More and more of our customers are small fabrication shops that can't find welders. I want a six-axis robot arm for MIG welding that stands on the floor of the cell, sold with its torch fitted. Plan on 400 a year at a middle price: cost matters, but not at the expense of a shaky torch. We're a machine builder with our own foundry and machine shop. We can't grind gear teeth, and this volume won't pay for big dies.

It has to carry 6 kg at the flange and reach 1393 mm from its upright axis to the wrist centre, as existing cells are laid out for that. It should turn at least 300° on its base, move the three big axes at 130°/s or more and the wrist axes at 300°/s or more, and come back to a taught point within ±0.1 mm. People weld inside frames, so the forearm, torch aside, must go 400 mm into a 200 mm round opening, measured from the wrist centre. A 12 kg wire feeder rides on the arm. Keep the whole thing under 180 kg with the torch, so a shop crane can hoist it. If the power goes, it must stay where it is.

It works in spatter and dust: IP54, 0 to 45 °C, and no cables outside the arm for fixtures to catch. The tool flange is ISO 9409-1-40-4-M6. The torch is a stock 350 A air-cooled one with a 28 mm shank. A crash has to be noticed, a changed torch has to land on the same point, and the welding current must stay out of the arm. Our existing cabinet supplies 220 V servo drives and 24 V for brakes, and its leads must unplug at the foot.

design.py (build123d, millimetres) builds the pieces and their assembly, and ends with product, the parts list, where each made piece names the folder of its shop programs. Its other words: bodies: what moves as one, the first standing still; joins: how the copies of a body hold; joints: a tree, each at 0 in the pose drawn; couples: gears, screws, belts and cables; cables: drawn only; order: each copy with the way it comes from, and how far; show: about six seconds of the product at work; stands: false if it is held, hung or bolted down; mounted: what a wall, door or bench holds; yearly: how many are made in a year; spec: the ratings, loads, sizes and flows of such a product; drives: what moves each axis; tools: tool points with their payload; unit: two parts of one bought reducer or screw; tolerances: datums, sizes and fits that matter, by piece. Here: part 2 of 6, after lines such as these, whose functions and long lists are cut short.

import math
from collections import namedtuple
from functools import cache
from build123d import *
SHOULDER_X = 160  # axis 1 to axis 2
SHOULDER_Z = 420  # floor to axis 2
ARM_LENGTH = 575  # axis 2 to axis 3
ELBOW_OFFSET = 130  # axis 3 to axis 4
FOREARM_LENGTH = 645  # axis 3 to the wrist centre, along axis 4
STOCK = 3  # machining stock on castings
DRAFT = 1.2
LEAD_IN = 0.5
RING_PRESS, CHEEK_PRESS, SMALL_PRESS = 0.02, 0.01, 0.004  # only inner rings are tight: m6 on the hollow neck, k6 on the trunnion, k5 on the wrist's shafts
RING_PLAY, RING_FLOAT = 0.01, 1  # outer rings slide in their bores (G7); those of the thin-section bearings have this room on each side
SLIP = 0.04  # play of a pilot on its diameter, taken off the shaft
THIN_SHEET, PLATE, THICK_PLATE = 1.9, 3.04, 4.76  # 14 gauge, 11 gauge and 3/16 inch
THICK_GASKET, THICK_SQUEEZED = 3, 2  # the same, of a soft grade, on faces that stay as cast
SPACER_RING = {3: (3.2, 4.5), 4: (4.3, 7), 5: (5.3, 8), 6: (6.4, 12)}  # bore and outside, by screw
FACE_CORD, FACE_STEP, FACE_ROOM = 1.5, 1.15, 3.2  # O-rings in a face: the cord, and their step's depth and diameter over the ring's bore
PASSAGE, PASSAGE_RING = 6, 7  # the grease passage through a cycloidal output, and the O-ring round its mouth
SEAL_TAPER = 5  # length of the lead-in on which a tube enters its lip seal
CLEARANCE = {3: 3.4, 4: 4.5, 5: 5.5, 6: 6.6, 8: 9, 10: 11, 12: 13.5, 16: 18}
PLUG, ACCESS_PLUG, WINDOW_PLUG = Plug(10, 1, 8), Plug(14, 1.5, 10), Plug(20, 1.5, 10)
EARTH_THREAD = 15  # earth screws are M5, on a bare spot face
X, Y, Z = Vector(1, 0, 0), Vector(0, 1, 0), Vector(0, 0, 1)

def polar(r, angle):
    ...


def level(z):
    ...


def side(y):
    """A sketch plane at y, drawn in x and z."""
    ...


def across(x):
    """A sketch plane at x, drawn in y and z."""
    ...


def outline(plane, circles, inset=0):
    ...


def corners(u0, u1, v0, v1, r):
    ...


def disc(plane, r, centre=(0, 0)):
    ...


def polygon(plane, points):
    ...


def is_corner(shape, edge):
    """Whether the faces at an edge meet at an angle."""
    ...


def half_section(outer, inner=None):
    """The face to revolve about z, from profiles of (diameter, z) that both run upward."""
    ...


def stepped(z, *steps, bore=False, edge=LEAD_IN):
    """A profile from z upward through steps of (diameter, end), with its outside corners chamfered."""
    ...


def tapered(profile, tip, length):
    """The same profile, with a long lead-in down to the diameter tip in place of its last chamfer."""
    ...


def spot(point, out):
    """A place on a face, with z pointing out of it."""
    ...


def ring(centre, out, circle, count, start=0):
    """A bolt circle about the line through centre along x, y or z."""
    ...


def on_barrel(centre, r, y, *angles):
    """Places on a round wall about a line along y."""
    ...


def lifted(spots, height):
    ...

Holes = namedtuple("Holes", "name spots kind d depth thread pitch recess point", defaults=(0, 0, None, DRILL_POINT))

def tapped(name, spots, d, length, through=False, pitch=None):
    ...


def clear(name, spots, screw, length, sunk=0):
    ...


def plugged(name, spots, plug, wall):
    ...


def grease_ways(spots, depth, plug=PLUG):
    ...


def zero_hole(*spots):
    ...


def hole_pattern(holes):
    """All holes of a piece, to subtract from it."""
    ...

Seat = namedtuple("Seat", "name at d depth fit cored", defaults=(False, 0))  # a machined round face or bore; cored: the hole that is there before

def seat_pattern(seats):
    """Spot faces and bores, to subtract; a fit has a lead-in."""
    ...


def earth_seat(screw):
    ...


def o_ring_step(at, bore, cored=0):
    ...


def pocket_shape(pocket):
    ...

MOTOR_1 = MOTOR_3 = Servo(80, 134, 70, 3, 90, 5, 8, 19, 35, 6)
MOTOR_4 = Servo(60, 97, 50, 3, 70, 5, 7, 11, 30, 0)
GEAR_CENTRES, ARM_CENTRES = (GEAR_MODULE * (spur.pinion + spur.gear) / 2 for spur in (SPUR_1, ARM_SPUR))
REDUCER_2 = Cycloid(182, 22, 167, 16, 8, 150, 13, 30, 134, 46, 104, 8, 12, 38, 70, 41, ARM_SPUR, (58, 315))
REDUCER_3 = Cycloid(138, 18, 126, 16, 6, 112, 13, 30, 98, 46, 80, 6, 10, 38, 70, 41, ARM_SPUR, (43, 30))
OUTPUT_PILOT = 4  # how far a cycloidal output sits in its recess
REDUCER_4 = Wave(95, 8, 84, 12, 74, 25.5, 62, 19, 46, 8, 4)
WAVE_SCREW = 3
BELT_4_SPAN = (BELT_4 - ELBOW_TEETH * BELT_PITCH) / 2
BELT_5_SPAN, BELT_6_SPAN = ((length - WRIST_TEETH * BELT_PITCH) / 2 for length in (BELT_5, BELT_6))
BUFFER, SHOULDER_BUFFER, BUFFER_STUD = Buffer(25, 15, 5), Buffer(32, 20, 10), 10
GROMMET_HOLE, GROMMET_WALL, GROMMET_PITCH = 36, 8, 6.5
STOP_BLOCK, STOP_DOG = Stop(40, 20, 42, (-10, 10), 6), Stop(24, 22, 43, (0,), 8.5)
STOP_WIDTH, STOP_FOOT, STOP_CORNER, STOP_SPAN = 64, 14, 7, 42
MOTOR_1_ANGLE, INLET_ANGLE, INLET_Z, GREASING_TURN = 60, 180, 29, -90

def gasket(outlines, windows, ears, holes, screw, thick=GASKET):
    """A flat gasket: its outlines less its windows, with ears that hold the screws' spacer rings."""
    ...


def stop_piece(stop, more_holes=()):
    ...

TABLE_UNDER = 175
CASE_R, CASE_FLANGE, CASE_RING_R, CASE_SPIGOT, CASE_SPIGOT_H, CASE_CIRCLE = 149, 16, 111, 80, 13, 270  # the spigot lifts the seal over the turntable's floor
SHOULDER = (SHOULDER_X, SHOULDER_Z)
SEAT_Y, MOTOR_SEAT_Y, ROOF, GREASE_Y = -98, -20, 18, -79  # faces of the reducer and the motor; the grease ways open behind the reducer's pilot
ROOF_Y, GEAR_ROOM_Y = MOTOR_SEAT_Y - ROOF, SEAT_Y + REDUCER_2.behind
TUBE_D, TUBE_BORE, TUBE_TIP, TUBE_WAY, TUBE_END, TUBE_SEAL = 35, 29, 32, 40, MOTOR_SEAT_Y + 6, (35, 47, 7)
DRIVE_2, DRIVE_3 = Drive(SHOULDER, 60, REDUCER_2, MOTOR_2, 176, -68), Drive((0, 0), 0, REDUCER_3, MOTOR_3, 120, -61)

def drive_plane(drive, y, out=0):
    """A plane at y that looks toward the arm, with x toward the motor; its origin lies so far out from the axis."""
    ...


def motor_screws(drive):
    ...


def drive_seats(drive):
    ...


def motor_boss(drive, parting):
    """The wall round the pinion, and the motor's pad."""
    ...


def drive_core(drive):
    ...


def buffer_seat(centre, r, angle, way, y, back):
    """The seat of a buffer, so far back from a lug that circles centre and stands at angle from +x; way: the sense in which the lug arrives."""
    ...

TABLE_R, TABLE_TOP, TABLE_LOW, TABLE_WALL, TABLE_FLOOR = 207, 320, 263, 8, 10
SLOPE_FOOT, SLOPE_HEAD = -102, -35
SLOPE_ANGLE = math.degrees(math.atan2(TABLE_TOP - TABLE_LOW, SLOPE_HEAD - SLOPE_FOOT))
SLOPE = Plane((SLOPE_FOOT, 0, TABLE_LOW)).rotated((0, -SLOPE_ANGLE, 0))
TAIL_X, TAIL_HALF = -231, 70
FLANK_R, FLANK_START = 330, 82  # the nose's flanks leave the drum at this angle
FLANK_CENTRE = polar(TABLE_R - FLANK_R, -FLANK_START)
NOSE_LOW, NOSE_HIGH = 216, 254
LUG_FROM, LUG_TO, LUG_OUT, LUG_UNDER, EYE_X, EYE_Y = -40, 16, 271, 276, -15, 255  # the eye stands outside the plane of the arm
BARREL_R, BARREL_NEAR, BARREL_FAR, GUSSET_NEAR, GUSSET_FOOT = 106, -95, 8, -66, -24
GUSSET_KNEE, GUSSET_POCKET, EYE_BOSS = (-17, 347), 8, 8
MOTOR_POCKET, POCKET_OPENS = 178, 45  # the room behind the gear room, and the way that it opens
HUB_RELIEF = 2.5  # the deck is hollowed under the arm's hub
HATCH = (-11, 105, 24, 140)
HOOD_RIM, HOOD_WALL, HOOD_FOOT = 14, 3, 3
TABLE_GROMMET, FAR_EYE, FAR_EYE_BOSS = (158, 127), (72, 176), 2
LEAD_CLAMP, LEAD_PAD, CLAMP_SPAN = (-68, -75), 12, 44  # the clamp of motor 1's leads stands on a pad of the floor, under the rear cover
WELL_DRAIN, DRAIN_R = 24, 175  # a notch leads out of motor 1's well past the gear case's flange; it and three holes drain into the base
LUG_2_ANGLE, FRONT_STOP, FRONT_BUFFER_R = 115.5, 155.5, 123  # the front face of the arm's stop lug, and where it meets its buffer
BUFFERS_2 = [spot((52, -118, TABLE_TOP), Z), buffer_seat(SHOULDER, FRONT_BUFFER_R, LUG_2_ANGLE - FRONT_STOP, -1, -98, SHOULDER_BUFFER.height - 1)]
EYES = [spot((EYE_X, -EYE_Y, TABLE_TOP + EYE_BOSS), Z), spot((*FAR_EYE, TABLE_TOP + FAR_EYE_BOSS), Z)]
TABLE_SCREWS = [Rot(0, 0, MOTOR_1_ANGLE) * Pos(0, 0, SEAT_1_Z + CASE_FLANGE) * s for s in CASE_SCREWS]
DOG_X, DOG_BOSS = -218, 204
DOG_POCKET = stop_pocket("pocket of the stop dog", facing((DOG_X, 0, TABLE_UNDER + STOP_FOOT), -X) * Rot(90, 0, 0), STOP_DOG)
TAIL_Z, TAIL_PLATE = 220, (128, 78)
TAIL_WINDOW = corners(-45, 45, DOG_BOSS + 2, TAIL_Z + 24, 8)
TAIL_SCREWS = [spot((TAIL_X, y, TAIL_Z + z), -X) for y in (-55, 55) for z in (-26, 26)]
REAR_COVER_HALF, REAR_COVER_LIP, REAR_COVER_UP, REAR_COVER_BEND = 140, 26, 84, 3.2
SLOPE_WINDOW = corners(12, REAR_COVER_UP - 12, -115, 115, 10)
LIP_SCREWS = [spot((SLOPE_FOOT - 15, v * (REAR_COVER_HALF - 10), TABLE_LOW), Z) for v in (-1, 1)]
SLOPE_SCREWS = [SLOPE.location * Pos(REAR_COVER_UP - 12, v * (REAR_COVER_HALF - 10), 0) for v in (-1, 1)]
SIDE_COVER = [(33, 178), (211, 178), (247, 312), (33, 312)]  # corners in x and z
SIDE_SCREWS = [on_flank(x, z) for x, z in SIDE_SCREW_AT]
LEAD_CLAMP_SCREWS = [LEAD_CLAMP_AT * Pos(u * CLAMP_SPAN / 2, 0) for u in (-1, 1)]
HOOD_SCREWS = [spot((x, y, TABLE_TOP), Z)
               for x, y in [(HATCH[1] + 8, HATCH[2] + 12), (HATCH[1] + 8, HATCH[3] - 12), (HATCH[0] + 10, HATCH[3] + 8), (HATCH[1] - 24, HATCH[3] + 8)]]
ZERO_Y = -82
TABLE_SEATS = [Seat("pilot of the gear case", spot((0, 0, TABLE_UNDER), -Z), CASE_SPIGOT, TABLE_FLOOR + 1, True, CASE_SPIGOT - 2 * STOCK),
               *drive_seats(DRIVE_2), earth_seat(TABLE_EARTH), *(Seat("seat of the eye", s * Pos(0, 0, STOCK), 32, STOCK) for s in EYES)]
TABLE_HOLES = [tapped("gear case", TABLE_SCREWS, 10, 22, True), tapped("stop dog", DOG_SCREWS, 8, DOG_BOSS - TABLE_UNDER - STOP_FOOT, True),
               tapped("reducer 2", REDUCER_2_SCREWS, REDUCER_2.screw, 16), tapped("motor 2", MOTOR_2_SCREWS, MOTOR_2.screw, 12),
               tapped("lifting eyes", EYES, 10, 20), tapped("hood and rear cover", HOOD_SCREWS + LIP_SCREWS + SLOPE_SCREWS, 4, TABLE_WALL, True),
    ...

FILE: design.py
def table_body(wall, bottom):
    """Drum, tail and nose, less a wall all round."""
    top, low = TABLE_TOP - wall, TABLE_LOW - wall
    shift = wall * math.tan(math.radians(SLOPE_ANGLE / 2))
    flare = (NOSE_HIGH - NOSE_LOW) / (TABLE_TOP - TABLE_UNDER)
    with BuildPart() as body:
        extrude(disc(level(bottom), TABLE_R - wall - 0.5), top - bottom + 5, taper=DRAFT)
        with BuildPart():
            extrude(outline(level(bottom), corners(TAIL_X - 20, -120, -TAIL_HALF + wall, TAIL_HALF - wall, 3)), top - bottom, taper=DRAFT)
            split(bisect_by=across(TAIL_X + wall), keep=Keep.TOP)
        with BuildSketch(level(bottom)):
            with Locations(FLANK_CENTRE):
                Circle(FLANK_R - wall)
            with Locations((FLANK_CENTRE[0], -FLANK_CENTRE[1])):
                Circle(FLANK_R - wall, mode=Mode.INTERSECT)
            split(bisect_by=across(polar(TABLE_R, FLANK_START)[0]), keep=Keep.TOP)
        extrude(amount=top - bottom + 5)
        profile = [(-300, bottom), (NOSE_LOW - wall + flare * (bottom - TABLE_UNDER), bottom), (NOSE_HIGH - wall - flare * wall, top),
                   (SLOPE_HEAD + shift, top), (SLOPE_FOOT + shift, low), (-300, low)]
        extrude(polygon(side(0), profile), 300, both=True, mode=Mode.INTERSECT)
    return body.part


@cache
def turntable_outer():
    with BuildPart() as body:
        add(table_body(0, TABLE_UNDER - STOCK))
        fillet([e for e in body.edges() if e.bounding_box().size.Z > 50 and TAIL_X + 1 < e.center().X < -TABLE_R + 20], 10)
        fillet([e for e in body.edges()
                if e.bounding_box().min.Z > TABLE_LOW - 1 and e.bounding_box().max.X < SLOPE_HEAD + 1 and e.bounding_box().size.X > 5], 3)
        extrude(outline(level(LUG_UNDER), corners(LUG_FROM, LUG_TO, -LUG_OUT, -170, 12)), TABLE_TOP - LUG_UNDER)
        fillet(body.edges(Select.NEW), 3)
        for eye in lifted(EYES, -LEAD_IN):  # the flank of 45 degrees leaves the milled seat a broken edge
            extrude(disc(Plane(eye), 13.5), TABLE_TOP - eye.position.Z, taper=-5)
            extrude(disc(Plane(eye), 13.5), LEAD_IN + STOCK, taper=45)
        with BuildPart() as upright:
            gusset = [(GUSSET_FOOT - 2, TABLE_TOP - 14, 4), (NOSE_HIGH - 14, TABLE_TOP - 8, 10), (*SHOULDER, BARREL_R - 1.5), (*GUSSET_KNEE, 12)]
            extrude(outline(side(BARREL_FAR - 1), gusset), BARREL_FAR - 1 - GUSSET_NEAR, dir=-Y)
            split(bisect_by=level(TABLE_TOP - 4), keep=Keep.TOP)
            fillet([e for f in upright.faces().filter_by(Axis.Y) for e in f.edges() if e.center().Z > TABLE_TOP], 8)
        fillet(body.edges(Select.NEW), 4)
        with BuildPart() as barrel:
            extrude(disc(side(BARREL_FAR), BARREL_R, SHOULDER), BARREL_FAR - BARREL_NEAR, dir=-Y)
            fillet(barrel.edges().filter_by(GeomType.CIRCLE), 4)
        extrude(disc(side(BARREL_NEAR), REDUCER_2.flange / 2 + 2, SHOULDER), BARREL_NEAR - SEAT_Y + STOCK, dir=-Y)
        with BuildPart(mode=Mode.SUBTRACT) as pocket:
            extrude(outline(side(GUSSET_NEAR), [(-9, 342, 6), (58, 342, 6), (33, 397, 6)]), GUSSET_POCKET, dir=Y)
            fillet(pocket.faces().sort_by(Axis.Y)[-1].edges(), 4)
        with BuildPart(mode=Mode.SUBTRACT):  # behind the roof the barrel stands only on the side away from the motor
            face = drive_plane(DRIVE_2._replace(angle=POCKET_OPENS), MOTOR_SEAT_Y + STOCK)
            extrude(disc(face, MOTOR_POCKET / 2), -40)
            extrude(polygon(face, [(0, -130), (130, -130), (130, 130), (0, 130)]), -40)
        add(motor_boss(DRIVE_2, ROOF_Y - 3))
        extrude(disc(side(SKIRT_2 + 7), HUB_2_R + HUB_RELIEF, SHOULDER), 70, mode=Mode.SUBTRACT)
        with BuildPart():  # the seat of the front buffer
            seat = BUFFERS_2[1]
            extrude(outline(side(seat.position.Y - SHOULDER_BUFFER.d / 2), [(185, 316, 4), (251, 316, 4), (251, 346, 4), (243, 346, 4)]), 54, dir=Y)
            split(bisect_by=Plane(seat), keep=Keep.BOTTOM)
            split(bisect_by=level(SIDE_COVER[2][1] + 1), keep=Keep.TOP)
    return body.part


@cache
def turntable_room():
    """The hollow inside, with its windows."""
    floor = TABLE_UNDER + TABLE_FLOOR
    with BuildPart() as room:
        add(table_body(TABLE_WALL, floor))
        fillet(room.faces().sort_by(Axis.Z)[0].edges(), 2.5)
        gusset = [(GUSSET_FOOT + 8, TABLE_TOP - 20, 4), (SHOULDER_X - 40, TABLE_TOP - 20, 4), (SHOULDER_X - 50, SHOULDER_Z + 38, 22),
                  (GUSSET_KNEE[0] + 4, GUSSET_KNEE[1] - 2, 5)]
        with BuildPart():
            extrude(outline(side(BARREL_FAR - 10), gusset), BARREL_FAR - GUSSET_NEAR - GUSSET_POCKET - 19, dir=-Y)
            extrude(disc(side(20), BARREL_R, SHOULDER), 120, dir=-Y, mode=Mode.SUBTRACT)
        with BuildPart(mode=Mode.SUBTRACT):
            for s in TABLE_SCREWS:
                extrude(disc(level(floor - 1), 14, tuple(s.position)[:2]), 13, taper=10)
            extrude(outline(level(floor - 1), corners(TAIL_X, DOG_X + 21, -STOP_WIDTH / 2 - 10, STOP_WIDTH / 2 + 10, 5)), DOG_BOSS - floor + 1)
            extrude(outline(level(LUG_UNDER + 14), [(*FAR_EYE, 14), (FAR_EYE[0], FAR_EYE[1] + 18, 15)]), 40)
            extrude(outline(level(floor - 1), [(s.position.X, s.position.Y, 9) for s in LEAD_CLAMP_SCREWS]), LEAD_PAD + 1, taper=5)
            for s in SIDE_SCREWS:
                extrude(disc(Plane(s), 11), -15)
            x = BUFFERS_2[0].position.X
            extrude(outline(level(TABLE_TOP), [(x, GUSSET_NEAR, 13), (x, -TABLE_R, 13)]), -22)  # a rib under the rear buffer
        with BuildPart():
            extrude(outline(side(-60), [(62, 208, 12), (180, 208, 12), (200, 280, 12), (62, 280, 12)]), 170, dir=-Y)
            extrude(disc(level(floor), FLANK_R, FLANK_CENTRE), 150, mode=Mode.INTERSECT)
        extrude(outline(SLOPE, SLOPE_WINDOW), -TABLE_WALL - 4)
        extrude(outline(across(TAIL_X), TAIL_WINDOW), TABLE_WALL + 4, dir=X)
        extrude(outline(level(TABLE_TOP), corners(*HATCH, 25)), TABLE_WALL + 4, dir=-Z)
        extrude(disc(level(TABLE_TOP), GROMMET_HOLE / 2, TABLE_GROMMET), TABLE_WALL + 4, dir=-Z)
        well, under = MOTOR_1.frame / 2 + 4, level(TABLE_UNDER - STOCK).rotated((0, 0, MOTOR_1_ANGLE))
        extrude(outline(under, corners(GEAR_CENTRES - well, GEAR_CENTRES + well, -well, well, 8)), 20)
        extrude(outline(under, corners(GEAR_CENTRES, CASE_R + 12, -WELL_DRAIN / 2, WELL_DRAIN / 2, 8)), 20)
        extrude(disc(level(TABLE_UNDER - STOCK), CASE_SPIGOT / 2 - STOCK), 20)
    return room.part


def make_turntable():
    with BuildPart() as table:
        add(turntable_outer())
        add([turntable_room(), drive_core(DRIVE_2)], mode=Mode.SUBTRACT)
        split(bisect_by=level(TABLE_UNDER), keep=Keep.TOP)
        add([pocket_shape(DOG_POCKET), *seat_pattern(TABLE_SEATS)], mode=Mode.SUBTRACT)
        add(hole_pattern(TABLE_HOLES), mode=Mode.SUBTRACT)
    return table.part


BUFFERS_1 = [spot((u * STOP_DOG.nose / 2, 0, STOP_DOG.length - BUFFER.d / 2 - 0.5), X * u) for u in (-1, 1)]
DOG_HOLES = [tapped("buffers", BUFFERS_1[:1], 6, STOP_DOG.nose, True)]


def make_stop_dog():
    return stop_piece(STOP_DOG, DOG_HOLES)


def make_tail_plate():
    with BuildPart() as plate:
        with BuildSketch():
            RectangleRounded(*TAIL_PLATE, 4)
            with Locations([(s.position.Y, s.position.Z - TAIL_Z) for s in TAIL_SCREWS]):
                Circle(CLEARANCE[4] / 2, mode=Mode.SUBTRACT)
        extrude(amount=THIN_SHEET)
    return plate.part


def make_tail_plate_gasket():
    u, v = (size / 2 for size in TAIL_PLATE)
    rim, holes = outline(Plane.XY, corners(-u, u, TAIL_Z - v, TAIL_Z + v, 4)), [(s.position.Y, s.position.Z) for s in TAIL_SCREWS]
    return gasket([rim], [outline(Plane.XY, TAIL_WINDOW)], [], holes, 4, THICK_GASKET)


REAR_COVER_HOLE = 5.5
REAR_COVER_AT = Pos(SLOPE_FOOT - THICK_SQUEEZED * math.tan(math.radians(SLOPE_ANGLE / 2)), 0, TABLE_LOW + THICK_SQUEEZED)


def make_rear_cover():
    """Its origin lies over the valley at the foot of the slope."""
    with BuildPart() as cover:
        with BuildSketch(Plane.XZ) as section:
            knee = PLATE * math.tan(math.radians(SLOPE_ANGLE / 2))
            end, up = polar(REAR_COVER_UP, SLOPE_ANGLE), polar(PLATE, SLOPE_ANGLE + 90)
            Polygon((-REAR_COVER_LIP, 0), (0, 0), end, (end[0] + up[0], end[1] + up[1]), (-knee, PLATE), (-REAR_COVER_LIP, PLATE), align=None)
            fillet(section.vertices().sort_by_distance((0, 0))[0], REAR_COVER_BEND + PLATE)
            fillet(section.vertices().sort_by_distance((-knee, PLATE))[0], REAR_COVER_BEND)
        extrude(amount=REAR_COVER_HALF, both=True)
        with Locations([REAR_COVER_AT.inverse() * s for s in LIP_SCREWS + SLOPE_SCREWS]):
            Cylinder(REAR_COVER_HOLE / 2, 14, mode=Mode.SUBTRACT)
    return cover.part


def make_rear_cover_gasket():
    rim = outline(Plane.XY, corners(4, REAR_COVER_UP - 2, -REAR_COVER_HALF, REAR_COVER_HALF, 3))
    return gasket([rim], [outline(Plane.XY, SLOPE_WINDOW)], [], [tuple(SLOPE.to_local_coords(s.position))[:2] for s in SLOPE_SCREWS], 4, THICK_GASKET)


SIDE_COVER_R, SIDE_GASKET_R = FLANK_R + THICK_SQUEEZED, FLANK_R - (THICK_GASKET - THICK_SQUEEZED) / 2  # of their hollow sides
SIDE_GASKET_WINDOW = [(49, 193), (199, 193), (227, 297), (49, 297)]


def flank_angle(x):
    return math.degrees(math.asin((x - FLANK_CENTRE[0]) / FLANK_R)) - 90


def rolled(points, r, thick):
    """A four-cornered sheet round the nose's flank, about z through its origin."""
    (x0, low), (x1, _), (x2, high), _ = points
    start, sections = flank_angle(x0), []
    for k in range(5):
        z, sweep = low + (high - low) * k / 4, flank_angle(x1) + (flank_angle(x2) - flank_angle(x1)) * k / 4 - start
        inner, outer = ([(*polar(radius, start + sweep * t), z) for t in (0, 0.5, 1)] for radius in (r, r + thick))
        sections.append(Wire([Edge.make_three_point_arc(*inner), Edge.make_line(inner[2], outer[2]), Edge.make_three_point_arc(*outer[::-1]),
                              Edge.make_line(outer[0], inner[0])]))
    return Solid.make_loft(sections)


def flank_sheet(r, thick, hole, window=None):
    with BuildPart() as sheet:
        add(rolled(SIDE_COVER, r, thick))
        if window:
            add(rolled(window, r - 1, thick + 2), mode=Mode.SUBTRACT)
        with Locations([Pos(*FLANK_CENTRE).inverse() * s for s in SIDE_SCREWS]):
            Cylinder(hole / 2, 10, mode=Mode.SUBTRACT)
    return sheet.part


def make_side_cover():
    return flank_sheet(SIDE_COVER_R, THIN_SHEET, REAR_COVER_HOLE)


def make_side_cover_gasket():
    return flank_sheet(SIDE_GASKET_R, THICK_GASKET, SPACER_RING[4][1], SIDE_GASKET_WINDOW)


HOOD_HEIGHT, HOOD_CROWN, HOOD_HOLE = 96, (46, 84, 26, 136), 5
HOOD_ROOT = HOOD_WALL / 2  # the round between wall and flange; under it the round is one wall larger
HOOD_OUTLINE = corners(HATCH[0] - 8, HATCH[1] + HOOD_RIM, HATCH[2] - 8, HATCH[3] + HOOD_RIM, 10)


def hood_body(wall):
    foot = (HATCH[0] - HOOD_WALL, HATCH[1] + 2, HATCH[2] - HOOD_WALL, HATCH[3] + 2)
    with BuildPart() as body:
        loft([outline(Plane.XY, corners(*foot, 16), wall), outline(level(HOOD_HEIGHT - wall), corners(*HOOD_CROWN, 12), wall)], ruled=True)
        fillet(body.faces().sort_by(Axis.Z)[-1].edges(), 8 - wall)
    return body.part


def hood_outer():
    with BuildPart() as body:
        add(hood_body(0))
        extrude(outline(Plane.XY, HOOD_OUTLINE), HOOD_FOOT, taper=2)
        fillet(body.edges(Select.NEW).group_by(Axis.Z)[-1], HOOD_ROOT)
        with Locations([(s.position.X, s.position.Y, 0) for s in HOOD_SCREWS]):
            Cylinder(HOOD_HOLE / 2, 2 * HOOD_FOOT, mode=Mode.SUBTRACT)
    return body.part


def hood_room():
    with BuildPart() as room:
        add(hood_body(HOOD_WALL))
        extrude(outline(Plane.XY, HOOD_OUTLINE), HOOD_FOOT, dir=-Z)
        fillet(room.faces().filter_by(Axis.Z).sort_by(Axis.Z)[1].inner_wires()[0].edges(), HOOD_ROOT + HOOD_WALL)
    return room.part


def make_motor_hood():  # over motor 1; its origin lies on its gasket
    with BuildPart() as hood:
        add(hood_outer())
        add(hood_room(), mode=Mode.SUBTRACT)
    return hood.part


def make_motor_hood_gasket():
    holes = [(s.position.X, s.position.Y) for s in HOOD_SCREWS]
    return gasket([outline(Plane.XY, HOOD_OUTLINE)], [outline(Plane.XY, corners(*HATCH, 16))], [], holes, 4, THICK_GASKET)


# ================================================================ lower arm: origin on axis 2, z toward axis 3
ARM_RIM, ARM_KNEE, ARM_BACK, ARM_FLOOR, ARM_WALL = -212, -204, -140, 10, 8  # three levels in y, and the thickness of floor and wall
HUB_2_R, HUB_3_R, HUB_FLOOR = 100, 77, -162
SKIRT_2, SKIRT_3 = -122, -118  # the hubs reach over the reducers' screws
COVER_FACE, COVER_WALL, COVER_SINK = -240, 4, 7
ELBOW = (0, ARM_LENGTH)
SHANK = [(31, 5, 73), (-98, 490, 190), (*ELBOW, HUB_3_R), (-106, 490, -50)]
SHANK_BACK = [(-26, 5, 13), (-118, 490, 187), (*ELBOW, HUB_3_R - 2), (-106, 490, -53)]  # drawn in at the front, to pass the turntable
SHANK_FACE = [(35, 5, 68), (-98, 490, 185), (*ELBOW, HUB_3_R - 9), (-106, 496, -56)]
COVER_SCREW_AT = [(-28, 138), (-32, 292), (-36, 446), (87, 138), (83, 292), (79, 446)]
WEB_Y, WEB, WEB_WINDOW = -209, 6, 44  # an inner wall closes the shank to a box, stiff in torsion; the harness lies between it and the cover
CLAMP_X, CLAMP_Y = 26, WEB_Y
CLAMP_AT = [(CLAMP_X, 150), (CLAMP_X, 387)]
# The stops of axes 2 and 3 are lugs cast on the arm
LUG_2_REAR, LUG_2_RADII, LUG_2_ROOT, LUG_2_FOOT = -79, (112, 146), -124, -175
LUG_3_R, LUG_3_ANGLE, LUG_3_SIZE, LUG_TIP, LUG_DRAFT = 104, -63, (30, 36), -78, 2
LUG_2 = [(LUG_2_REAR + 3, math.sqrt(r * r - LUG_2_REAR**2) + w, 3) for r, w in zip(LUG_2_RADII[::-1], (-2, 6))]
LUG_2 += [(*polar(r + w, LUG_2_ANGLE + math.degrees(3 / r)), 3) for r, w in zip(LUG_2_RADII, (3, -3))]
LUG_3_AT = (polar(LUG_3_R, LUG_3_ANGLE)[0], ARM_LENGTH + polar(LUG_3_R, LUG_3_ANGLE)[1])
TUBE_FLANGE, TUBE_THICK, TUBE_CIRCLE, TUBE_RING = 58, 5, 50, 40  # O-rings on both faces of each hub keep the grease out of the arm
OUTPUT_Y = SEAT_Y - REDUCER_2.ahead
OUTPUT_2_SCREWS = ring((0, HUB_FLOOR, 0), -Y, REDUCER_2.out_circle, REDUCER_2.out_count, 180 / REDUCER_2.out_count)
OUTPUT_3_SCREWS = ring((0, HUB_FLOOR, ARM_LENGTH), -Y, REDUCER_3.out_circle, REDUCER_3.out_count)
TUBE_SCREWS = [s for z in (0, ARM_LENGTH) for s in ring((0, HUB_FLOOR, z), -Y, TUBE_CIRCLE, 3)]
COVER_SCREWS = [spot((x, ARM_RIM, z), -Y) for x, z in COVER_SCREW_AT]
CLAMP_SCREWS = [spot((x + u * CLAMP_SPAN / 2, CLAMP_Y, z), -Y) for x, z in CLAMP_AT for u in (-1, 1)]
ARM_FIXTURE = [spot((x, ARM_BACK - 1, z), Y) for x, z in ((-10, 195), (10, 345))]  # for the fixture, and plugged afterwards
ARM_EARTH = spot((0, HUB_FLOOR, -70), -Y) * Rot(0, 0, 90)
TUBE_FACES = [spot((0, y, z), Y * v) for z in (0, ARM_LENGTH) for y, v in ((OUTPUT_Y, 1), (HUB_FLOOR, -1))]
ZERO_3_ANGLE = 214
HUBS = [(0, REDUCER_2, SKIRT_2), (ARM_LENGTH, REDUCER_3, SKIRT_3)]
# The old grease of reducers 2 and 3 leaves on their output side, through the floor of each hub to a plug in its rim
OUTLET_Y, OUTLET_RADII = (OUTPUT_Y + HUB_FLOOR) / 2, (HUB_2_R - 1.3, HUB_3_R - 1.7)
ARM_PASSAGES = [spot((u, OUTPUT_Y, z + v), Y) for z, unit, _ in HUBS for u, v in [polar(*unit.passage)]]
ARM_OUTLETS = [on_barrel((0, z), r, OUTLET_Y, unit.passage[1])[0] for (z, unit, _), r in zip(HUBS, OUTLET_RADII)]
ARM_SEATS = [seat for z, unit, skirt in HUBS for seat in (
    Seat("edge of the skirt", spot((0, skirt + STOCK, z), Y), unit.flange + 18, STOCK, cored=unit.flange - 2 * STOCK),
    Seat("floor of the skirt", spot((0, ARM_BACK + STOCK, z), Y), unit.flange - 2 * STOCK - 2, STOCK),
    Seat("room for the reducer's screws", spot((0, skirt, z), Y), unit.flange + 1, skirt - ARM_BACK, cored=unit.flange - 2 * STOCK),
    Seat("pilot of the reducer", spot((0, ARM_BACK, z), Y), unit.output, OUTPUT_PILOT, True),
    Seat("floor of the hub", spot((0, HUB_FLOOR - STOCK, z), -Y), unit.out_circle + 26, STOCK))]
ARM_SEATS += [*(o_ring_step(face, TUBE_RING) for face in TUBE_FACES), earth_seat(ARM_EARTH),
              *(o_ring_step(s, PASSAGE_RING)._replace(name="step of the grease passage") for s in ARM_PASSAGES),
              *(Seat("bore for the cable tube", face * Pos(0, 0, -FACE_STEP), TUBE_D, OUTPUT_Y - HUB_FLOOR, True) for face in TUBE_FACES[::2])]
ARM_HOLES = [clear("reducer 2", OUTPUT_2_SCREWS, REDUCER_2.out_screw, OUTPUT_Y - HUB_FLOOR),
             clear("reducer 3", OUTPUT_3_SCREWS, REDUCER_3.out_screw, OUTPUT_Y - HUB_FLOOR),
             tapped("cable tubes", TUBE_SCREWS, 4, 9), tapped("cover", COVER_SCREWS, 5, 10), tapped("cable clamps", CLAMP_SCREWS, 5, 14),
             tapped("earth screw", [ARM_EARTH], 5, EARTH_THREAD), plugged("plugs", ARM_FIXTURE, PLUG, ARM_FLOOR),
             *(grease_ways([s], r - unit.passage[0] + 3) for s, r, (_, unit, _) in zip(ARM_OUTLETS, OUTLET_RADII, HUBS)),
             Holes("grease passages", ARM_PASSAGES, "drill", PASSAGE, OUTPUT_Y - OUTLET_Y - 1),
             zero_hole(*on_barrel((0, 0), HUB_2_R - 1.8, -130, 0))._replace(depth=ARM_WALL), zero_hole(*on_barrel(ELBOW, HUB_3_R - 3.2, -127, ZERO_3_ANGLE))]


def shank(wall, knee, back):
    rim = ARM_RIM - STOCK
    return Solid.make_loft([outline(side(y), circles, wall + inset).outer_wire()
                            for y, circles, inset in ((rim, SHANK, 0), (knee, SHANK, 0.5), (back, SHANK_BACK, 0))], ruled=True)


@cache
def arm_outer():
    rim = ARM_RIM - STOCK
    with BuildPart() as body:
        add(shank(0, ARM_KNEE, ARM_BACK - 1))
        fillet(body.faces().sort_by(Axis.Y)[-1].edges(), 5)
        extrude(disc(side(rim), HUB_2_R), SKIRT_2 + STOCK - rim, dir=Y, taper=DRAFT)
        fillet(body.edges(Select.NEW), 4)
        extrude(disc(side(ARM_BACK - 20), HUB_3_R - 2.5, ELBOW), SKIRT_3 + STOCK - ARM_BACK + 20, dir=Y, taper=DRAFT)
        fillet(body.edges(Select.NEW), 4)
        with BuildPart() as lug:
            extrude(outline(side(LUG_2_ROOT), [LUG_2[0], (LUG_2_REAR + 6, 56, 6), (-24, 84, 6), (-30, 146, 6)]), LUG_2_ROOT - LUG_2_FOOT, dir=-Y)
            fillet(lug.faces().sort_by(Axis.Y)[0].edges(), 2.5)
            extrude(outline(side(LUG_2_ROOT), LUG_2), LUG_TIP - LUG_2_ROOT, dir=Y, taper=LUG_DRAFT)
        deep, wide = (size / 2 for size in LUG_3_SIZE)
        root = side(ARM_BACK - ARM_FLOOR).shift_origin((LUG_3_AT[0], ARM_BACK - ARM_FLOOR, LUG_3_AT[1])).rotated((0, -LUG_3_ANGLE, 0))
        extrude(outline(root, corners(-deep, deep, -wide, wide, 6)), LUG_TIP - ARM_BACK + ARM_FLOOR, dir=Y, taper=LUG_DRAFT)
        fillet(body.edges(Select.NEW), 2)
    return body.part


@cache
def arm_room():
    rim = ARM_RIM - STOCK
    with BuildPart() as room:
        add(shank(ARM_WALL, WEB_Y, ARM_BACK - ARM_FLOOR - 1))
        fillet(room.faces().sort_by(Axis.Y)[-1].edges(), 4)
        with BuildPart(mode=Mode.SUBTRACT):
            extrude(outline(side(WEB_Y), SHANK), WEB, dir=Y)
            for x, z in COVER_SCREW_AT:
                extrude(outline(side(rim), [(x, z, 8), (x + math.copysign(18, x), z, 9)]), 28, dir=Y)
            for s in CLAMP_SCREWS:
                extrude(disc(Plane(s), 8), -21, taper=3)
            extrude(outline(side(WEB_Y), [(*LUG_3_AT, 8), (LUG_3_AT[0] + 50, LUG_3_AT[1] + 25, 8)]), ARM_BACK - WEB_Y, dir=Y)  # a rib under the lug
            for z, r in ((0, HUB_2_R), (ARM_LENGTH, HUB_3_R)):
                extrude(disc(side(WEB_Y), r + 2, (0, z)), ARM_BACK - WEB_Y, dir=Y)
        for s in ARM_FIXTURE:
            extrude(disc(side(WEB_Y), WEB_WINDOW / 2, (s.position.X, s.position.Z)), WEB, dir=Y)
        for z, r in ((0, HUB_2_R - ARM_WALL), (ARM_LENGTH, HUB_3_R - ARM_WALL - 1)):
            extrude(disc(side(rim), r, (0, z)), HUB_FLOOR - STOCK - rim, dir=Y, taper=2)
    return room.part


def skirt_cores():
    return [Solid.extrude(disc(side(skirt + STOCK), unit.flange / 2 - STOCK, (0, z)), Y * (ARM_BACK - skirt)) for z, unit, skirt in HUBS]


def make_lower_arm():
    with BuildPart() as arm:
        add(arm_outer())
        add([arm_room(), *skirt_cores()], mode=Mode.SUBTRACT)
        split(bisect_by=side(ARM_RIM), keep=Keep.BOTTOM)
        add(seat_pattern(ARM_SEATS), mode=Mode.SUBTRACT)
        add(hole_pattern(ARM_HOLES), mode=Mode.SUBTRACT)
    return arm.part


COVER_DEPTH = ARM_RIM - COVER_FACE
COVER_HOLES = [clear("screws", lifted(COVER_SCREWS, COVER_DEPTH), 5, COVER_DEPTH, COVER_SINK)]


def cover_body(wall):
    rim, face = ARM_RIM + STOCK, COVER_FACE + wall
    with BuildPart() as body:
        loft([outline(side(rim), SHANK, wall - 0.3), outline(side(face), SHANK_FACE, wall)], ruled=True)
        fillet(body.faces().sort_by(Axis.Y)[0].edges(), 7 - wall)
        dome = [(2 * (HUB_2_R - wall), -rim), (2 * (HUB_2_R - wall) - 1, -ARM_RIM + 4 - wall / 2), (2 * (HUB_2_R - wall) - 22, -ARM_RIM + 12 - wall),
                (50, -face)]
        add(spot((0, 0, 0), -Y) * Solid.revolve(half_section(dome), 360, Axis.Z))
        fillet(body.edges(Select.NEW), 4)
    return body.part


@cache
def arm_cover_outer():
    return cover_body(0)


@cache
def arm_cover_room():
    with BuildPart() as room:
        add(cover_body(COVER_WALL))
        for x, z in COVER_SCREW_AT:
            extrude(outline(side(ARM_RIM + STOCK), [(x, z, 8), (x + math.copysign(18, x), z, 8.5)]), 40, dir=-Y, mode=Mode.SUBTRACT)
            fillet(room.edges(Select.NEW), 4)
    return room.part


def make_arm_cover():
    with BuildPart() as cover:
        add(arm_cover_outer())
        add(arm_cover_room(), mode=Mode.SUBTRACT)
        split(bisect_by=side(ARM_RIM), keep=Keep.TOP)
        add(hole_pattern(COVER_HOLES), mode=Mode.SUBTRACT)
    return cover.part


def make_arm_cover_gasket():
    outlines, windows = ([outline(Plane.XY, SHANK, inset), disc(Plane.XY, HUB_2_R - inset)] for inset in (0.5, ARM_WALL))
    ears = [outline(Plane.XY, [(x, z, 8), (x + math.copysign(18, x), z, 8)]) for x, z in COVER_SCREW_AT]
    return gasket(outlines, windows, ears, COVER_SCREW_AT, 5)


TUBE_LENGTH = TUBE_END - HUB_FLOOR

TUBE_OUTER = tapered(stepped(-TUBE_THICK, (TUBE_FLANGE, 0), (TUBE_D - SLIP, TUBE_LENGTH), edge=1), TUBE_TIP, SEAL_TAPER)
TUBE_INNER = tapered(stepped(-TUBE_THICK, (TUBE_BORE, TUBE_LENGTH), bore=True, edge=1.5), TUBE_BORE + 1.4, 1.5)
TUBE_HOLES = [clear("screws", ring((0, 0, -TUBE_THICK), -Z, TUBE_CIRCLE, 3), 4, TUBE_THICK)]


def make_cable_tube():  # piloted in the arm's hub; its far end runs in the lip seal of the gear room
    with BuildPart() as tube:
        revolve(half_section(TUBE_OUTER, TUBE_INNER), Axis.Z)
        add(hole_pattern(TUBE_HOLES), mode=Mode.SUBTRACT)
    return tube.part


# ================================================================ elbow: origin on axis 3, x along the forearm
ELBOW_RIM, ELBOW_FAR, ELBOW_WALL, ELBOW_FRONT, ELBOW_BACK = -96, 62, 6, 189, -74
ELBOW_BARREL_R, NECK_BARREL_R, NECK_BARREL_FROM = 80, 62, 74
ELBOW_NEAR_OUTLINE = [(-54, 147, 12), (60, 309, 200), (151, 120, 12), (132, 214, 12), (45, -268, 500), (-56, 213, 12)]
ELBOW_MID_OUTLINE = [(-59, 116, 12), (60, 288, 200), (158, 99, 12), (134, 215, 12), (45, -267, 500), (-59, 214, 12)]
ELBOW_FAR_OUTLINE = [(-50, 126, 18), (60, 294, 200), (148, 111, 18), (126, 194, 18), (45, -282, 500), (-50, 193, 18)]
ELBOW_COVER_DEPTH, ELBOW_COVER_WALL, ELBOW_COVER_SINK = 13, 4, 4.5
ELBOW_SCREW_AT = [(-53, 147), (150, 120), (131, 213), (-54, 212)]
FOLD_STOP, OPEN_STOP = -86, 171  # axis 3 from the forearm square to the arm
BUFFERS_3 = [buffer_seat((0, 0), LUG_3_R, LUG_3_ANGLE - stop, way, -84, LUG_3_SIZE[1] / 2 - 2 + BUFFER.height)
             for stop, way in ((FOLD_STOP, 1), (OPEN_STOP, -1))]
ELBOW_GROMMET = (62, 172)
# A P-clip on a post of the far wall grips the wrist's four leads just ahead of their plugs
CLIP_D, CLIP_WIDTH, CLIP_BAND, CLIP_LINER, CLIP_BEND, CLIP_SCREW_AT, CLIP_END, CLIP_LEGS = 12, 12, 0.8, 1.5, 1.5, 13.5, 19.5, 1.8
CLIP_X, CLIP_Z, CLIP_CENTRE = -2, 146.5, CLIP_D / 2 + CLIP_LINER + CLIP_BAND
CLIP_SEAT = Location(Plane((CLIP_X, CLIP_CENTRE, CLIP_Z), x_dir=-Z, z_dir=-Y))
CLIP_SCREW = CLIP_SEAT * Pos(CLIP_SCREW_AT, 0)
REAR_PLATE_AT, REAR_PLATE, VENT_Y, JUNCTION_Y = (-12, 168), (108, 68), -43, -2
MOTOR_4_ANGLE, MOTOR_4_FACE, BELT_4_X, BRACKET_Y, BRACKET_SPAN = 136, 108, 128, -85, 78
MOTOR_4_AT = (polar(BELT_4_SPAN, MOTOR_4_ANGLE)[0], ELBOW_OFFSET + polar(BELT_4_SPAN, MOTOR_4_ANGLE)[1])
AXIS_4 = (ELBOW_FRONT, 0, ELBOW_OFFSET)
ELBOW_SCREWS = [spot((x, ELBOW_RIM, z), -Y) for x, z in ELBOW_SCREW_AT]
BRACKET_SCREWS = [spot((86, BRACKET_Y, MOTOR_4_AT[1] + w * BRACKET_SPAN / 2), -Y) for w in (-1, 1)]
REAR_SCREWS = [spot((ELBOW_BACK, REAR_PLATE_AT[0] + u * (REAR_PLATE[0] / 2 - 6), REAR_PLATE_AT[1] + v * (REAR_PLATE[1] / 2 - 6)), -X) for u in (-1, 1)
               for v in (-1, 1)]
REDUCER_3_SCREWS = ring((0, SEAT_Y, 0), -Y, REDUCER_3.circle, REDUCER_3.count, 180 / REDUCER_3.count)
MOTOR_3_SCREWS = motor_screws(DRIVE_3)
REDUCER_4_SCREWS = ring(AXIS_4, X, REDUCER_4.circle, REDUCER_4.count, 15)
ELBOW_PARTING = -41
ELBOW_FIXTURE = [spot((x, ELBOW_PARTING, z), Y) for x, z in ((-36, 86), (50, 72))]  # the housing is screwed down through these
FEEDER_Z = 244  # four pads on top carry the bracket of a wire feeder, 12 kg
FEEDER_SCREWS = [spot((x, y, FEEDER_Z), Z) for x in (-10, 100) for y in (-22, 36)]
# The robot is hoisted by three eyes, with the arm upright and the forearm 60 degrees down: its centre of mass then lies between them
ELBOW_EYE = spot((-15, ELBOW_FAR + 20, 170), Y)
RING_CIRCLE = 110
RING_SCREWS = ring(AXIS_4, X, RING_CIRCLE, 6)
ELBOW_PLUGS = on_barrel((0, 0), ELBOW_BARREL_R - 1, GREASE_Y, 247.5, 337.5)
ELBOW_SEATS = [*drive_seats(DRIVE_3), Seat("pilot of reducer 4", spot(AXIS_4, X), REDUCER_4.body, 34, True, REDUCER_4.body - 2 * STOCK),
               *(Seat("seat of the motor bracket", s * Pos(0, 0, STOCK), 17, STOCK) for s in BRACKET_SCREWS),
               *(Seat("pad of the feeder", s * Pos(0, 0, STOCK), 30, STOCK) for s in FEEDER_SCREWS),
               Seat("seat of the eye", ELBOW_EYE * Pos(0, 0, STOCK), 34, STOCK)]
ELBOW_HOLES = [tapped("reducer 3", REDUCER_3_SCREWS, REDUCER_3.screw, 14), tapped("motor 3", MOTOR_3_SCREWS, MOTOR_3.screw, 13.5),
               tapped("reducer 4", REDUCER_4_SCREWS, WAVE_SCREW, 10), tapped("neck ring", RING_SCREWS, 4, 11), tapped("cover", ELBOW_SCREWS, 4, 10),
               tapped("motor bracket", BRACKET_SCREWS, 5, 11), tapped("rear plate", REAR_SCREWS, 4, 12, True), tapped("buffers", BUFFERS_3, 6, BUFFER_STUD + 2),
               grease_ways(ELBOW_PLUGS, ELBOW_BARREL_R - REDUCER_3.body / 2 + 1), tapped("feeder", FEEDER_SCREWS, 8, 13), tapped("cable clip", [CLIP_SCREW], 5, 12),
               tapped("lifting eye", [ELBOW_EYE], 10, 19), clear("fixture", ELBOW_FIXTURE, 6, ELBOW_PARTING - GUSSET_NEAR),
               zero_hole(*on_barrel((0, 0), ELBOW_BARREL_R - 0.9, ZERO_Y, ZERO_3_ANGLE))]


def elbow_box(wall):
    far = ELBOW_FAR - (GROMMET_WALL if wall else 0)
    sections = ((ELBOW_RIM - STOCK, ELBOW_NEAR_OUTLINE), (ELBOW_PARTING, ELBOW_MID_OUTLINE), (far, ELBOW_FAR_OUTLINE))
    with BuildPart() as box:
        loft([outline(side(y), circles, wall) for y, circles in sections], ruled=True)
        fillet(box.faces().sort_by(Axis.Y)[-1].edges(), 11 - wall)
    return box.part


@cache
def elbow_outer():
    with BuildPart() as body:
        add(elbow_box(0))
        with BuildPart() as barrel:
            extrude(disc(side(ELBOW_PARTING), ELBOW_BARREL_R), ELBOW_PARTING - BARREL_NEAR, dir=-Y, taper=DRAFT)
            fillet(barrel.edges().sort_by(Axis.Y)[0], 4)
        extrude(disc(side(BARREL_NEAR), REDUCER_3.flange / 2 + 2), BARREL_NEAR - SEAT_Y + STOCK, dir=-Y, taper=5)
        extrude(disc(side(ELBOW_PARTING), DRIVE_3.room / 2 + 8), MOTOR_SEAT_Y + STOCK - ELBOW_PARTING, dir=Y, taper=5)
        web = [(-53, -59, 8), (0, -62, 12), (62, 10, 12), (82, 112, 12), (-54, 126, 12), (-94, 56, 8)]
        extrude(outline(side(ELBOW_PARTING), web), ELBOW_PARTING - GUSSET_NEAR, dir=-Y, taper=2)
        fillet(body.edges(Select.NEW), 4)
        add(motor_boss(DRIVE_3, ELBOW_PARTING))
        for x, foot in ((-61, 22), (68, 50)):  # ribs between the gear room and the box
            loft([outline(side(ELBOW_PARTING), corners(x - 5, x + 5, foot, 122, 4)), outline(side(22), corners(x - 3, x + 3, 100, 120, 2))], ruled=True)
        for seat in BUFFERS_3:
            with BuildPart():
                extrude(outline(Plane(seat), corners(-22, 22, -11, 20, 3) if seat.y_axis.direction.Y > 0 else corners(-22, 22, -20, 11, 3)), -19)
        with BuildPart() as neck:
            extrude(disc(across(NECK_BARREL_FROM), NECK_BARREL_R, (0, ELBOW_OFFSET)), ELBOW_FRONT + STOCK - NECK_BARREL_FROM, dir=X)
            fillet(neck.edges().sort_by(Axis.X)[0], 14)
        (y, z), (wide, high) = REAR_PLATE_AT, REAR_PLATE
        extrude(outline(across(ELBOW_BACK - STOCK), corners(y - wide / 2 - 1, y + wide / 2 + 1, z - high / 2 - 1, z + high / 2 + 1, 7)), 9 + STOCK, dir=X)
        fillet(body.edges(Select.NEW), 2)
        for screw in FEEDER_SCREWS:
            extrude(disc(Plane(screw).offset(STOCK), 9), -32, taper=-5)
            fillet(body.edges(Select.NEW), 2)
        extrude(disc(Plane(ELBOW_EYE).offset(STOCK), 13), -26, taper=-5)
        fillet(body.edges(Select.NEW), 3)
    return body.part


@cache
def elbow_room():
    rim = ELBOW_RIM - STOCK
    with BuildPart() as room:
        add(elbow_box(ELBOW_WALL))
        with BuildPart() as neck:
            extrude(disc(across(NECK_BARREL_FROM + 7), NECK_BARREL_R - 8, (0, ELBOW_OFFSET)), ELBOW_FRONT - 30 - NECK_BARREL_FROM - 7, dir=X)
            fillet(neck.edges().filter_by(GeomType.CIRCLE), 7)
        with BuildPart(mode=Mode.SUBTRACT):
            for x, z in ELBOW_SCREW_AT:
                extrude(outline(side(rim), [(x, z, 6.5), (x + math.copysign(14, x - 50), z + math.copysign(14, z - 170), 14)]), 24, dir=Y)
            for s, w in zip(BRACKET_SCREWS, (-1, 1)):
                extrude(outline(side(BRACKET_Y + 2), [(s.position.X, s.position.Z, 8), (s.position.X, s.position.Z + 30 * w, 8.5)]), 17, dir=Y)
                extrude(disc(Plane(s), 7), STOCK, both=True)
        fillet(room.edges(Select.NEW), 2)
        extrude(disc(Plane(CLIP_SCREW), 6), CLIP_CENTRE - ELBOW_FAR, taper=-2, mode=Mode.SUBTRACT)
        fillet(room.edges(Select.NEW), 2)
        extrude(disc(across(ELBOW_FRONT + STOCK), REDUCER_4.body / 2 - STOCK, (0, ELBOW_OFFSET)), 45, dir=-X)
        extrude(disc(side(ELBOW_FAR), GROMMET_HOLE / 2, ELBOW_GROMMET), 15, dir=-Y)
        (y, z), (wide, high) = REAR_PLATE_AT, REAR_PLATE
        window = corners(y - wide / 2 + 11, y + wide / 2 - 11, z - high / 2 + 10, z + high / 2 - 10, 6)
        extrude(outline(across(ELBOW_BACK - STOCK), window), 20 + STOCK, dir=X)
    return room.part


def make_elbow_housing():
    with BuildPart() as housing:
        add(elbow_outer())
        add([elbow_room(), drive_core(DRIVE_3)], mode=Mode.SUBTRACT)
        extrude(polygon(side(ELBOW_RIM), [(-90, 98), (190, 98), (190, 250), (-90, 250)]), 10, dir=-Y, mode=Mode.SUBTRACT)
        extrude(polygon(across(ELBOW_BACK), [(-80, 125), (60, 125), (60, 215), (-80, 215)]), 10, dir=-X, mode=Mode.SUBTRACT)
        split(bisect_by=across(ELBOW_FRONT), keep=Keep.BOTTOM)
        add(seat_pattern(ELBOW_SEATS), mode=Mode.SUBTRACT)
        add(hole_pattern(ELBOW_HOLES), mode=Mode.SUBTRACT)
    return housing.part


ELBOW_COVER_HOLES = [clear("screws", lifted(ELBOW_SCREWS, ELBOW_COVER_DEPTH), 4, ELBOW_COVER_DEPTH, ELBOW_COVER_SINK)]


@cache
def elbow_cover_outer():
    with BuildPart() as body:
        extrude(outline(side(ELBOW_RIM + STOCK), ELBOW_NEAR_OUTLINE, -0.3), ELBOW_COVER_DEPTH + STOCK, dir=-Y, taper=3)
        fillet(body.faces().sort_by(Axis.Y)[0].edges(), 4)
    return body.part


@cache
def elbow_cover_room():
    with BuildPart() as room:
        extrude(outline(side(ELBOW_RIM + STOCK), ELBOW_NEAR_OUTLINE, ELBOW_COVER_WALL + 1), ELBOW_COVER_DEPTH + STOCK - ELBOW_COVER_WALL, dir=-Y, taper=3)
        for x, z in ELBOW_SCREW_AT:
            extrude(outline(side(ELBOW_RIM + STOCK), [(x, z, 7), (x + math.copysign(14, x - 50), z + math.copysign(14, z - 170), 14)]), 20, dir=-Y, taper=-3,
                    mode=Mode.SUBTRACT)
        fillet([e for e in room.edges() if e.bounding_box().size.Y > 5 and is_corner(room.part, e)], 3.5)
        fillet(room.faces().sort_by(Axis.Y)[0].edges(), 2.5)
    return room.part


def make_elbow_cover():
    with BuildPart() as cover:
        add(elbow_cover_outer())
        add(elbow_cover_room(), mode=Mode.SUBTRACT)
        split(bisect_by=side(ELBOW_RIM), keep=Keep.TOP)
        add(hole_pattern(ELBOW_COVER_HOLES), mode=Mode.SUBTRACT)
    return cover.part


def make_elbow_cover_gasket():
    ears = [outline(Plane.XY, [(x, z, 6.5), (x + math.copysign(14, x - 50), z + math.copysign(14, z - 170), 14)]) for x, z in ELBOW_SCREW_AT]
    return gasket([outline(Plane.XY, ELBOW_NEAR_OUTLINE)], [outline(Plane.XY, ELBOW_NEAR_OUTLINE, ELBOW_WALL)], ears, ELBOW_SCREW_AT, 4)


def make_elbow_rear_gasket():
    u, v = (size / 2 for size in REAR_PLATE)
    holes = [(s.position.Y - REAR_PLATE_AT[0], s.position.Z - REAR_PLATE_AT[1]) for s in REAR_SCREWS]
    return gasket([outline(Plane.XY, corners(-u, u, -v, v, 6))], [outline(Plane.XY, corners(11 - u, u - 11, 10 - v, v - 10, 6))], [], holes, 4)


JUNCTION_SCREWS = [(JUNCTION_Y, REAR_PLATE_AT[1] + w) for w in (-13, 13)]
VENT_D, VENT_PITCH = 12, 1
REAR_PLATE_HOLES = [tapped("vent", [spot((REAR_PLATE_AT[0] - VENT_Y, 0, PLATE), Z)], VENT_D, PLATE, True, VENT_PITCH)]


def make_elbow_rear_plate():
    with BuildPart() as plate:
        with BuildSketch():
            RectangleRounded(*REAR_PLATE, 6)
            with Locations([(REAR_PLATE_AT[0] - y, z - REAR_PLATE_AT[1]) for y, z in [tuple(s.position)[1:] for s in REAR_SCREWS] + JUNCTION_SCREWS]):
                Circle(CLEARANCE[4] / 2, mode=Mode.SUBTRACT)
        extrude(amount=PLATE)
        add(hole_pattern(REAR_PLATE_HOLES), mode=Mode.SUBTRACT)
    return plate.part


BRACKET_HALF, BRACKET_FOOT_HALF, BRACKET_BEND, BRACKET_EDGE, BRACKET_FOOT, BRACKET_NECK, BRACKET_SLOT = 32, 44.5, 3.2, 32, 32, 12, 3
BRACKET_OUT = MOTOR_4_AT[0] - BRACKET_Y  # from the motor's axis to the foot
# The slots run out at the foot's ends, so that it is short enough to clear the cast roof over their whole travel
BRACKET_SLOTS_AT = [(w * BRACKET_FOOT_HALF, BRACKET_SCREWS[0].position.X - MOTOR_4_FACE) for w in (-1, 1)]
BRACKET_SLOT_LENGTH = 2 * BRACKET_FOOT_HALF - BRACKET_SPAN + BRACKET_SLOT


def make_motor_4_bracket():
    """The motor's face is z = 0; the foot's slots let the belt be tightened."""
    with BuildPart() as bracket:
        with BuildSketch(Plane.XZ) as section:
            Polygon((BRACKET_EDGE, 0), (BRACKET_EDGE, PLATE), (-BRACKET_OUT - PLATE, PLATE), (-BRACKET_OUT - PLATE, -BRACKET_FOOT),
                    (-BRACKET_OUT, -BRACKET_FOOT), (-BRACKET_OUT, 0), align=None)
            fillet(section.vertices().sort_by_distance((-BRACKET_OUT - PLATE, PLATE))[0], BRACKET_BEND + PLATE)
            fillet(section.vertices().sort_by_distance((-BRACKET_OUT, 0))[0], BRACKET_BEND)
        extrude(amount=BRACKET_HALF, both=True)
        with Locations((-BRACKET_OUT - PLATE / 2, 0, -(BRACKET_FOOT + BRACKET_NECK) / 2)):
            Box(PLATE, 2 * BRACKET_FOOT_HALF, BRACKET_FOOT - BRACKET_NECK)
        with BuildSketch(across(-BRACKET_OUT)):
            with Locations(BRACKET_SLOTS_AT):
                SlotCenterToCenter(BRACKET_SLOT_LENGTH, CLEARANCE[5])
        extrude(amount=-PLATE, mode=Mode.SUBTRACT)
        with BuildSketch():
            Circle(MOTOR_4.pilot / 2 + 0.1)
            with PolarLocations(MOTOR_4.circle / 2, 4, 45):
                Circle(CLEARANCE[MOTOR_4.screw] / 2)
        extrude(amount=PLATE, mode=Mode.SUBTRACT)
    return bracket.part


# the neck ring and the neck are turned about z, which is axis 4; z = 0 is the elbow's front face
RING_LENGTH, RING_STRAIGHT, RING_NOSE = 60, 35, 90
NECK_JOURNAL, NECK_BORE, NECK_FLOOR, NECK_END = 60, 54, 12, 346 - ELBOW_FRONT
NECK_BEARING, NECK_BEARING_AT, NECK_SEAL = (NECK_JOURNAL, 78, 10), 40, (65, 80, 8)
RING_OUTER = [(2 * NECK_BARREL_R - 2, 0), (2 * NECK_BARREL_R, 1), (2 * NECK_BARREL_R, RING_STRAIGHT), (RING_NOSE, RING_LENGTH)]
RING_INNER = stepped(0, (REDUCER_4.flange + SLIP, 13), (REDUCER_4.body + 1, 21), (72, NECK_BEARING_AT - RING_FLOAT),
                     (NECK_BEARING[1] + RING_PLAY, NECK_BEARING_AT + NECK_BEARING[2] + RING_FLOAT), (NECK_SEAL[1], RING_LENGTH), bore=True)
RING_GRIP = 31
RING_HOLES = [clear("elbow", ring((0, 0, RING_LENGTH - 8), Z, RING_CIRCLE, 6), 4, RING_LENGTH - 8, RING_LENGTH - 8 - RING_GRIP),
              zero_hole(spot((0, NECK_BARREL_R, 20), Y))]


def make_neck_ring():
    with BuildPart() as housing:
        revolve(half_section(RING_OUTER, RING_INNER), Axis.Z)
        add(hole_pattern(RING_HOLES), mode=Mode.SUBTRACT)
    return housing.part


NECK_START, NECK_JOURNAL_END = REDUCER_4.ahead, RING_LENGTH + 2
NECK_ROWS = [(NECK_JOURNAL_END, 64.6, 64.6, 2), (74, 65, 65, 2), (86, 65.4, 65.4, 2), (99, 66, 65.8, 2), (112, 71, 66.6, 1.9), (124, 80, 70, 2.2),
             (136, 90, 78, 2.9),
             (148, 97, 82, 3.6), (NECK_END + STOCK, 101, 84, 4)]  # z, width, height, fullness
NECK_RIB, RIB_ROOT, NECK_WAIST = 8, 30, 92  # on each side, one gusset runs from the waist to the ring and one to the fork
NECK_GUSSETS = [[(39, NECK_JOURNAL_END + 1)], [(51, 140), (51, NECK_END + STOCK)]]  # their crests, in x and z; the ring's screws pass over them
NECK_SCREW_AT = [(u * 26, v * 27) for u in (-1, 1) for v in (-1, 1)]
TUBE_4_SEAT, TUBE_4_D, TUBE_4_BORE = 28, 19.5, 17  # a wrist motor's plug passes beside three leads
TUBE_4_END = BELT_4_X - 34 - ELBOW_FRONT  # the tube guards the leads until they are well clear of the pulley and the belt
FORK_PIN_Y, FORK_PIN, FORK_PIN_LENGTH, FORK_PIN_PLAY = 38, 5, 12, 0.1  # a dowel clocks the fork on the neck
NECK_INNER = [*stepped(NECK_START, (TUBE_4_SEAT, NECK_END), bore=True)[:2], (TUBE_4_SEAT, NECK_START + NECK_FLOOR), (NECK_BORE, NECK_START + NECK_FLOOR),
              *stepped(NECK_START, (NECK_BORE, NECK_END), bore=True)[2:]]
NECK_HOLES = [clear("reducer 4", ring((0, 0, NECK_START), -Z, REDUCER_4.out_circle, REDUCER_4.out_count), REDUCER_4.out_screw, NECK_FLOOR),
              tapped("fork", [spot((u, v, NECK_END), Z) for u, v in NECK_SCREW_AT], 6, 12),
              Holes("dowel", [spot((FORK_PIN_Y, 0, NECK_END), Z)], "ream", FORK_PIN, FORK_PIN_LENGTH / 2 + 1),
              zero_hole(spot((0, NECK_ROWS[-2][2] / 2, NECK_ROWS[-2][0]), Y))]


def oval(z, wide, high, fullness):
    points = []
    for k in range(32):
        u, v = polar(1, 360 * k / 32)
        r = (abs(u) ** fullness + abs(v) ** fullness) ** (-1 / fullness)
        points.append(Vector(r * u * wide / 2, r * v * high / 2, z))
    return Face(Wire([Edge.make_spline(points, periodic=True, parameters=list(range(33)))]))


@cache
def neck_outer():
    with BuildPart() as body:
        loft([oval(*row) for row in NECK_ROWS])
        revolve(half_section([(NECK_JOURNAL + 3, NECK_START - STOCK), (NECK_JOURNAL + 4, NECK_JOURNAL_END)]), Axis.Z)
        for crest in NECK_GUSSETS:
            for u in (-1, 1):
                gusset = [(u * x, z) for x, z in [(RIB_ROOT, NECK_WAIST), *crest, (RIB_ROOT, crest[-1][1])]]
                extrude(polygon(Plane.XZ, gusset), NECK_RIB / 2, both=True, taper=3)
    return body.part


@cache
def neck_room():
    floor = NECK_START + NECK_FLOOR + STOCK
    with BuildPart() as room:
        revolve(half_section([(TUBE_4_SEAT - 2 * STOCK, NECK_START - STOCK), (TUBE_4_SEAT - 2 * STOCK, floor), (NECK_BORE - 2 * STOCK, floor),
                              (NECK_BORE - 2 * STOCK, NECK_END + STOCK)]), Axis.Z)
        fillet(room.edges().filter_by(GeomType.CIRCLE).filter_by(lambda e: e.radius > TUBE_4_SEAT / 2).sort_by(Axis.Z)[0], 4)
    return room.part


NECK_JOURNAL_PROFILE = [(NECK_JOURNAL - 2, NECK_START), (NECK_JOURNAL + RING_PRESS, NECK_START + 2), (NECK_JOURNAL + RING_PRESS, NECK_JOURNAL_END)]


def make_neck():
    with BuildPart() as neck:
        add(neck_outer())
        split(bisect_by=level(NECK_START), keep=Keep.TOP)
        split(bisect_by=level(NECK_END), keep=Keep.BOTTOM)
        revolve(half_section([(80, NECK_START), (80, NECK_JOURNAL_END)], NECK_JOURNAL_PROFILE), Axis.Z, mode=Mode.SUBTRACT)
        revolve(half_section(NECK_INNER), Axis.Z, mode=Mode.SUBTRACT)
        add(hole_pattern(NECK_HOLES), mode=Mode.SUBTRACT)
    return neck.part


SLEEVE_START = NECK_BEARING_AT + NECK_BEARING[2]
SLEEVE_PRESS = 0.04  # it is warmed to 150 C to go on, and stays tight on the aluminium at 0 C
SLEEVE_BORE = NECK_JOURNAL + RING_PRESS - SLEEVE_PRESS
SLEEVE_OUTER = stepped(SLEEVE_START, (NECK_SEAL[0], NECK_JOURNAL_END))
SLEEVE_INNER = stepped(SLEEVE_START, (SLEEVE_BORE, NECK_JOURNAL_END), bore=True)


def make_seal_sleeve():  # hardened: the neck's seal runs on it
    with BuildPart() as sleeve:
        revolve(half_section(SLEEVE_OUTER, SLEEVE_INNER), Axis.Z)
    return sleeve.part


TUBE_4_OUTER = stepped(TUBE_4_END, (TUBE_4_D, NECK_START + 2), (TUBE_4_SEAT - SLIP, NECK_START + NECK_FLOOR), (34, NECK_START + NECK_FLOOR + 3), edge=0.3)
TUBE_4_INNER = stepped(TUBE_4_END, (TUBE_4_BORE, NECK_START + NECK_FLOOR + 3), bore=True)


def make_axis_4_cable_tube():
    with BuildPart() as tube:
        revolve(half_section(TUBE_4_OUTER, TUBE_4_INNER), Axis.Z)
    return tube.part


# ================================================================ forearm fork: origin at the wrist centre
FORK_BACK = ELBOW_FRONT + NECK_END - FOREARM_LENGTH
FORK_R, FORK_REAR_CENTRE, FORK_RIM, FORK_BODY, FORK_GAP, FORK_ROOT = 41, -253, 57, 50, 36, -94
FORK_POCKET_R, FORK_PLATE_Y, FORK_BAY, FORK_WALL, FORK_BOSS, FORK_SPIGOT = 33.5, 45, 38, 11, 52, 3
FORK_ENTRY = 38  # the hole for the wrist's leads
CHEEK_OUTLINE = [(FORK_REAR_CENTRE, 0, FORK_R), (0, 0, FORK_R)]
WRIST_MOTORS = [(-BELT_5_SPAN, 1), (-BELT_6_SPAN, -1)]  # x, and the side of the pulley
MOTOR_PLATE, PLATE_HOLES, PLATE_SLOT = (50, 65), (32, 56), 4
SEAT_5_Y, TRUNNION_D, CHEEK_BEARING_Y = 46, 50, 45
CHEEK_BEARING, CHEEK_SEAL = (TRUNNION_D, 65, 7), (TRUNNION_D, 62, 5)
CHEEK_FLOOR, CHEEK_MOUTH = CHEEK_BEARING_Y - RING_FLOAT, CHEEK_BEARING_Y + CHEEK_BEARING[2] + RING_FLOAT  # the ends of the bearing's seat
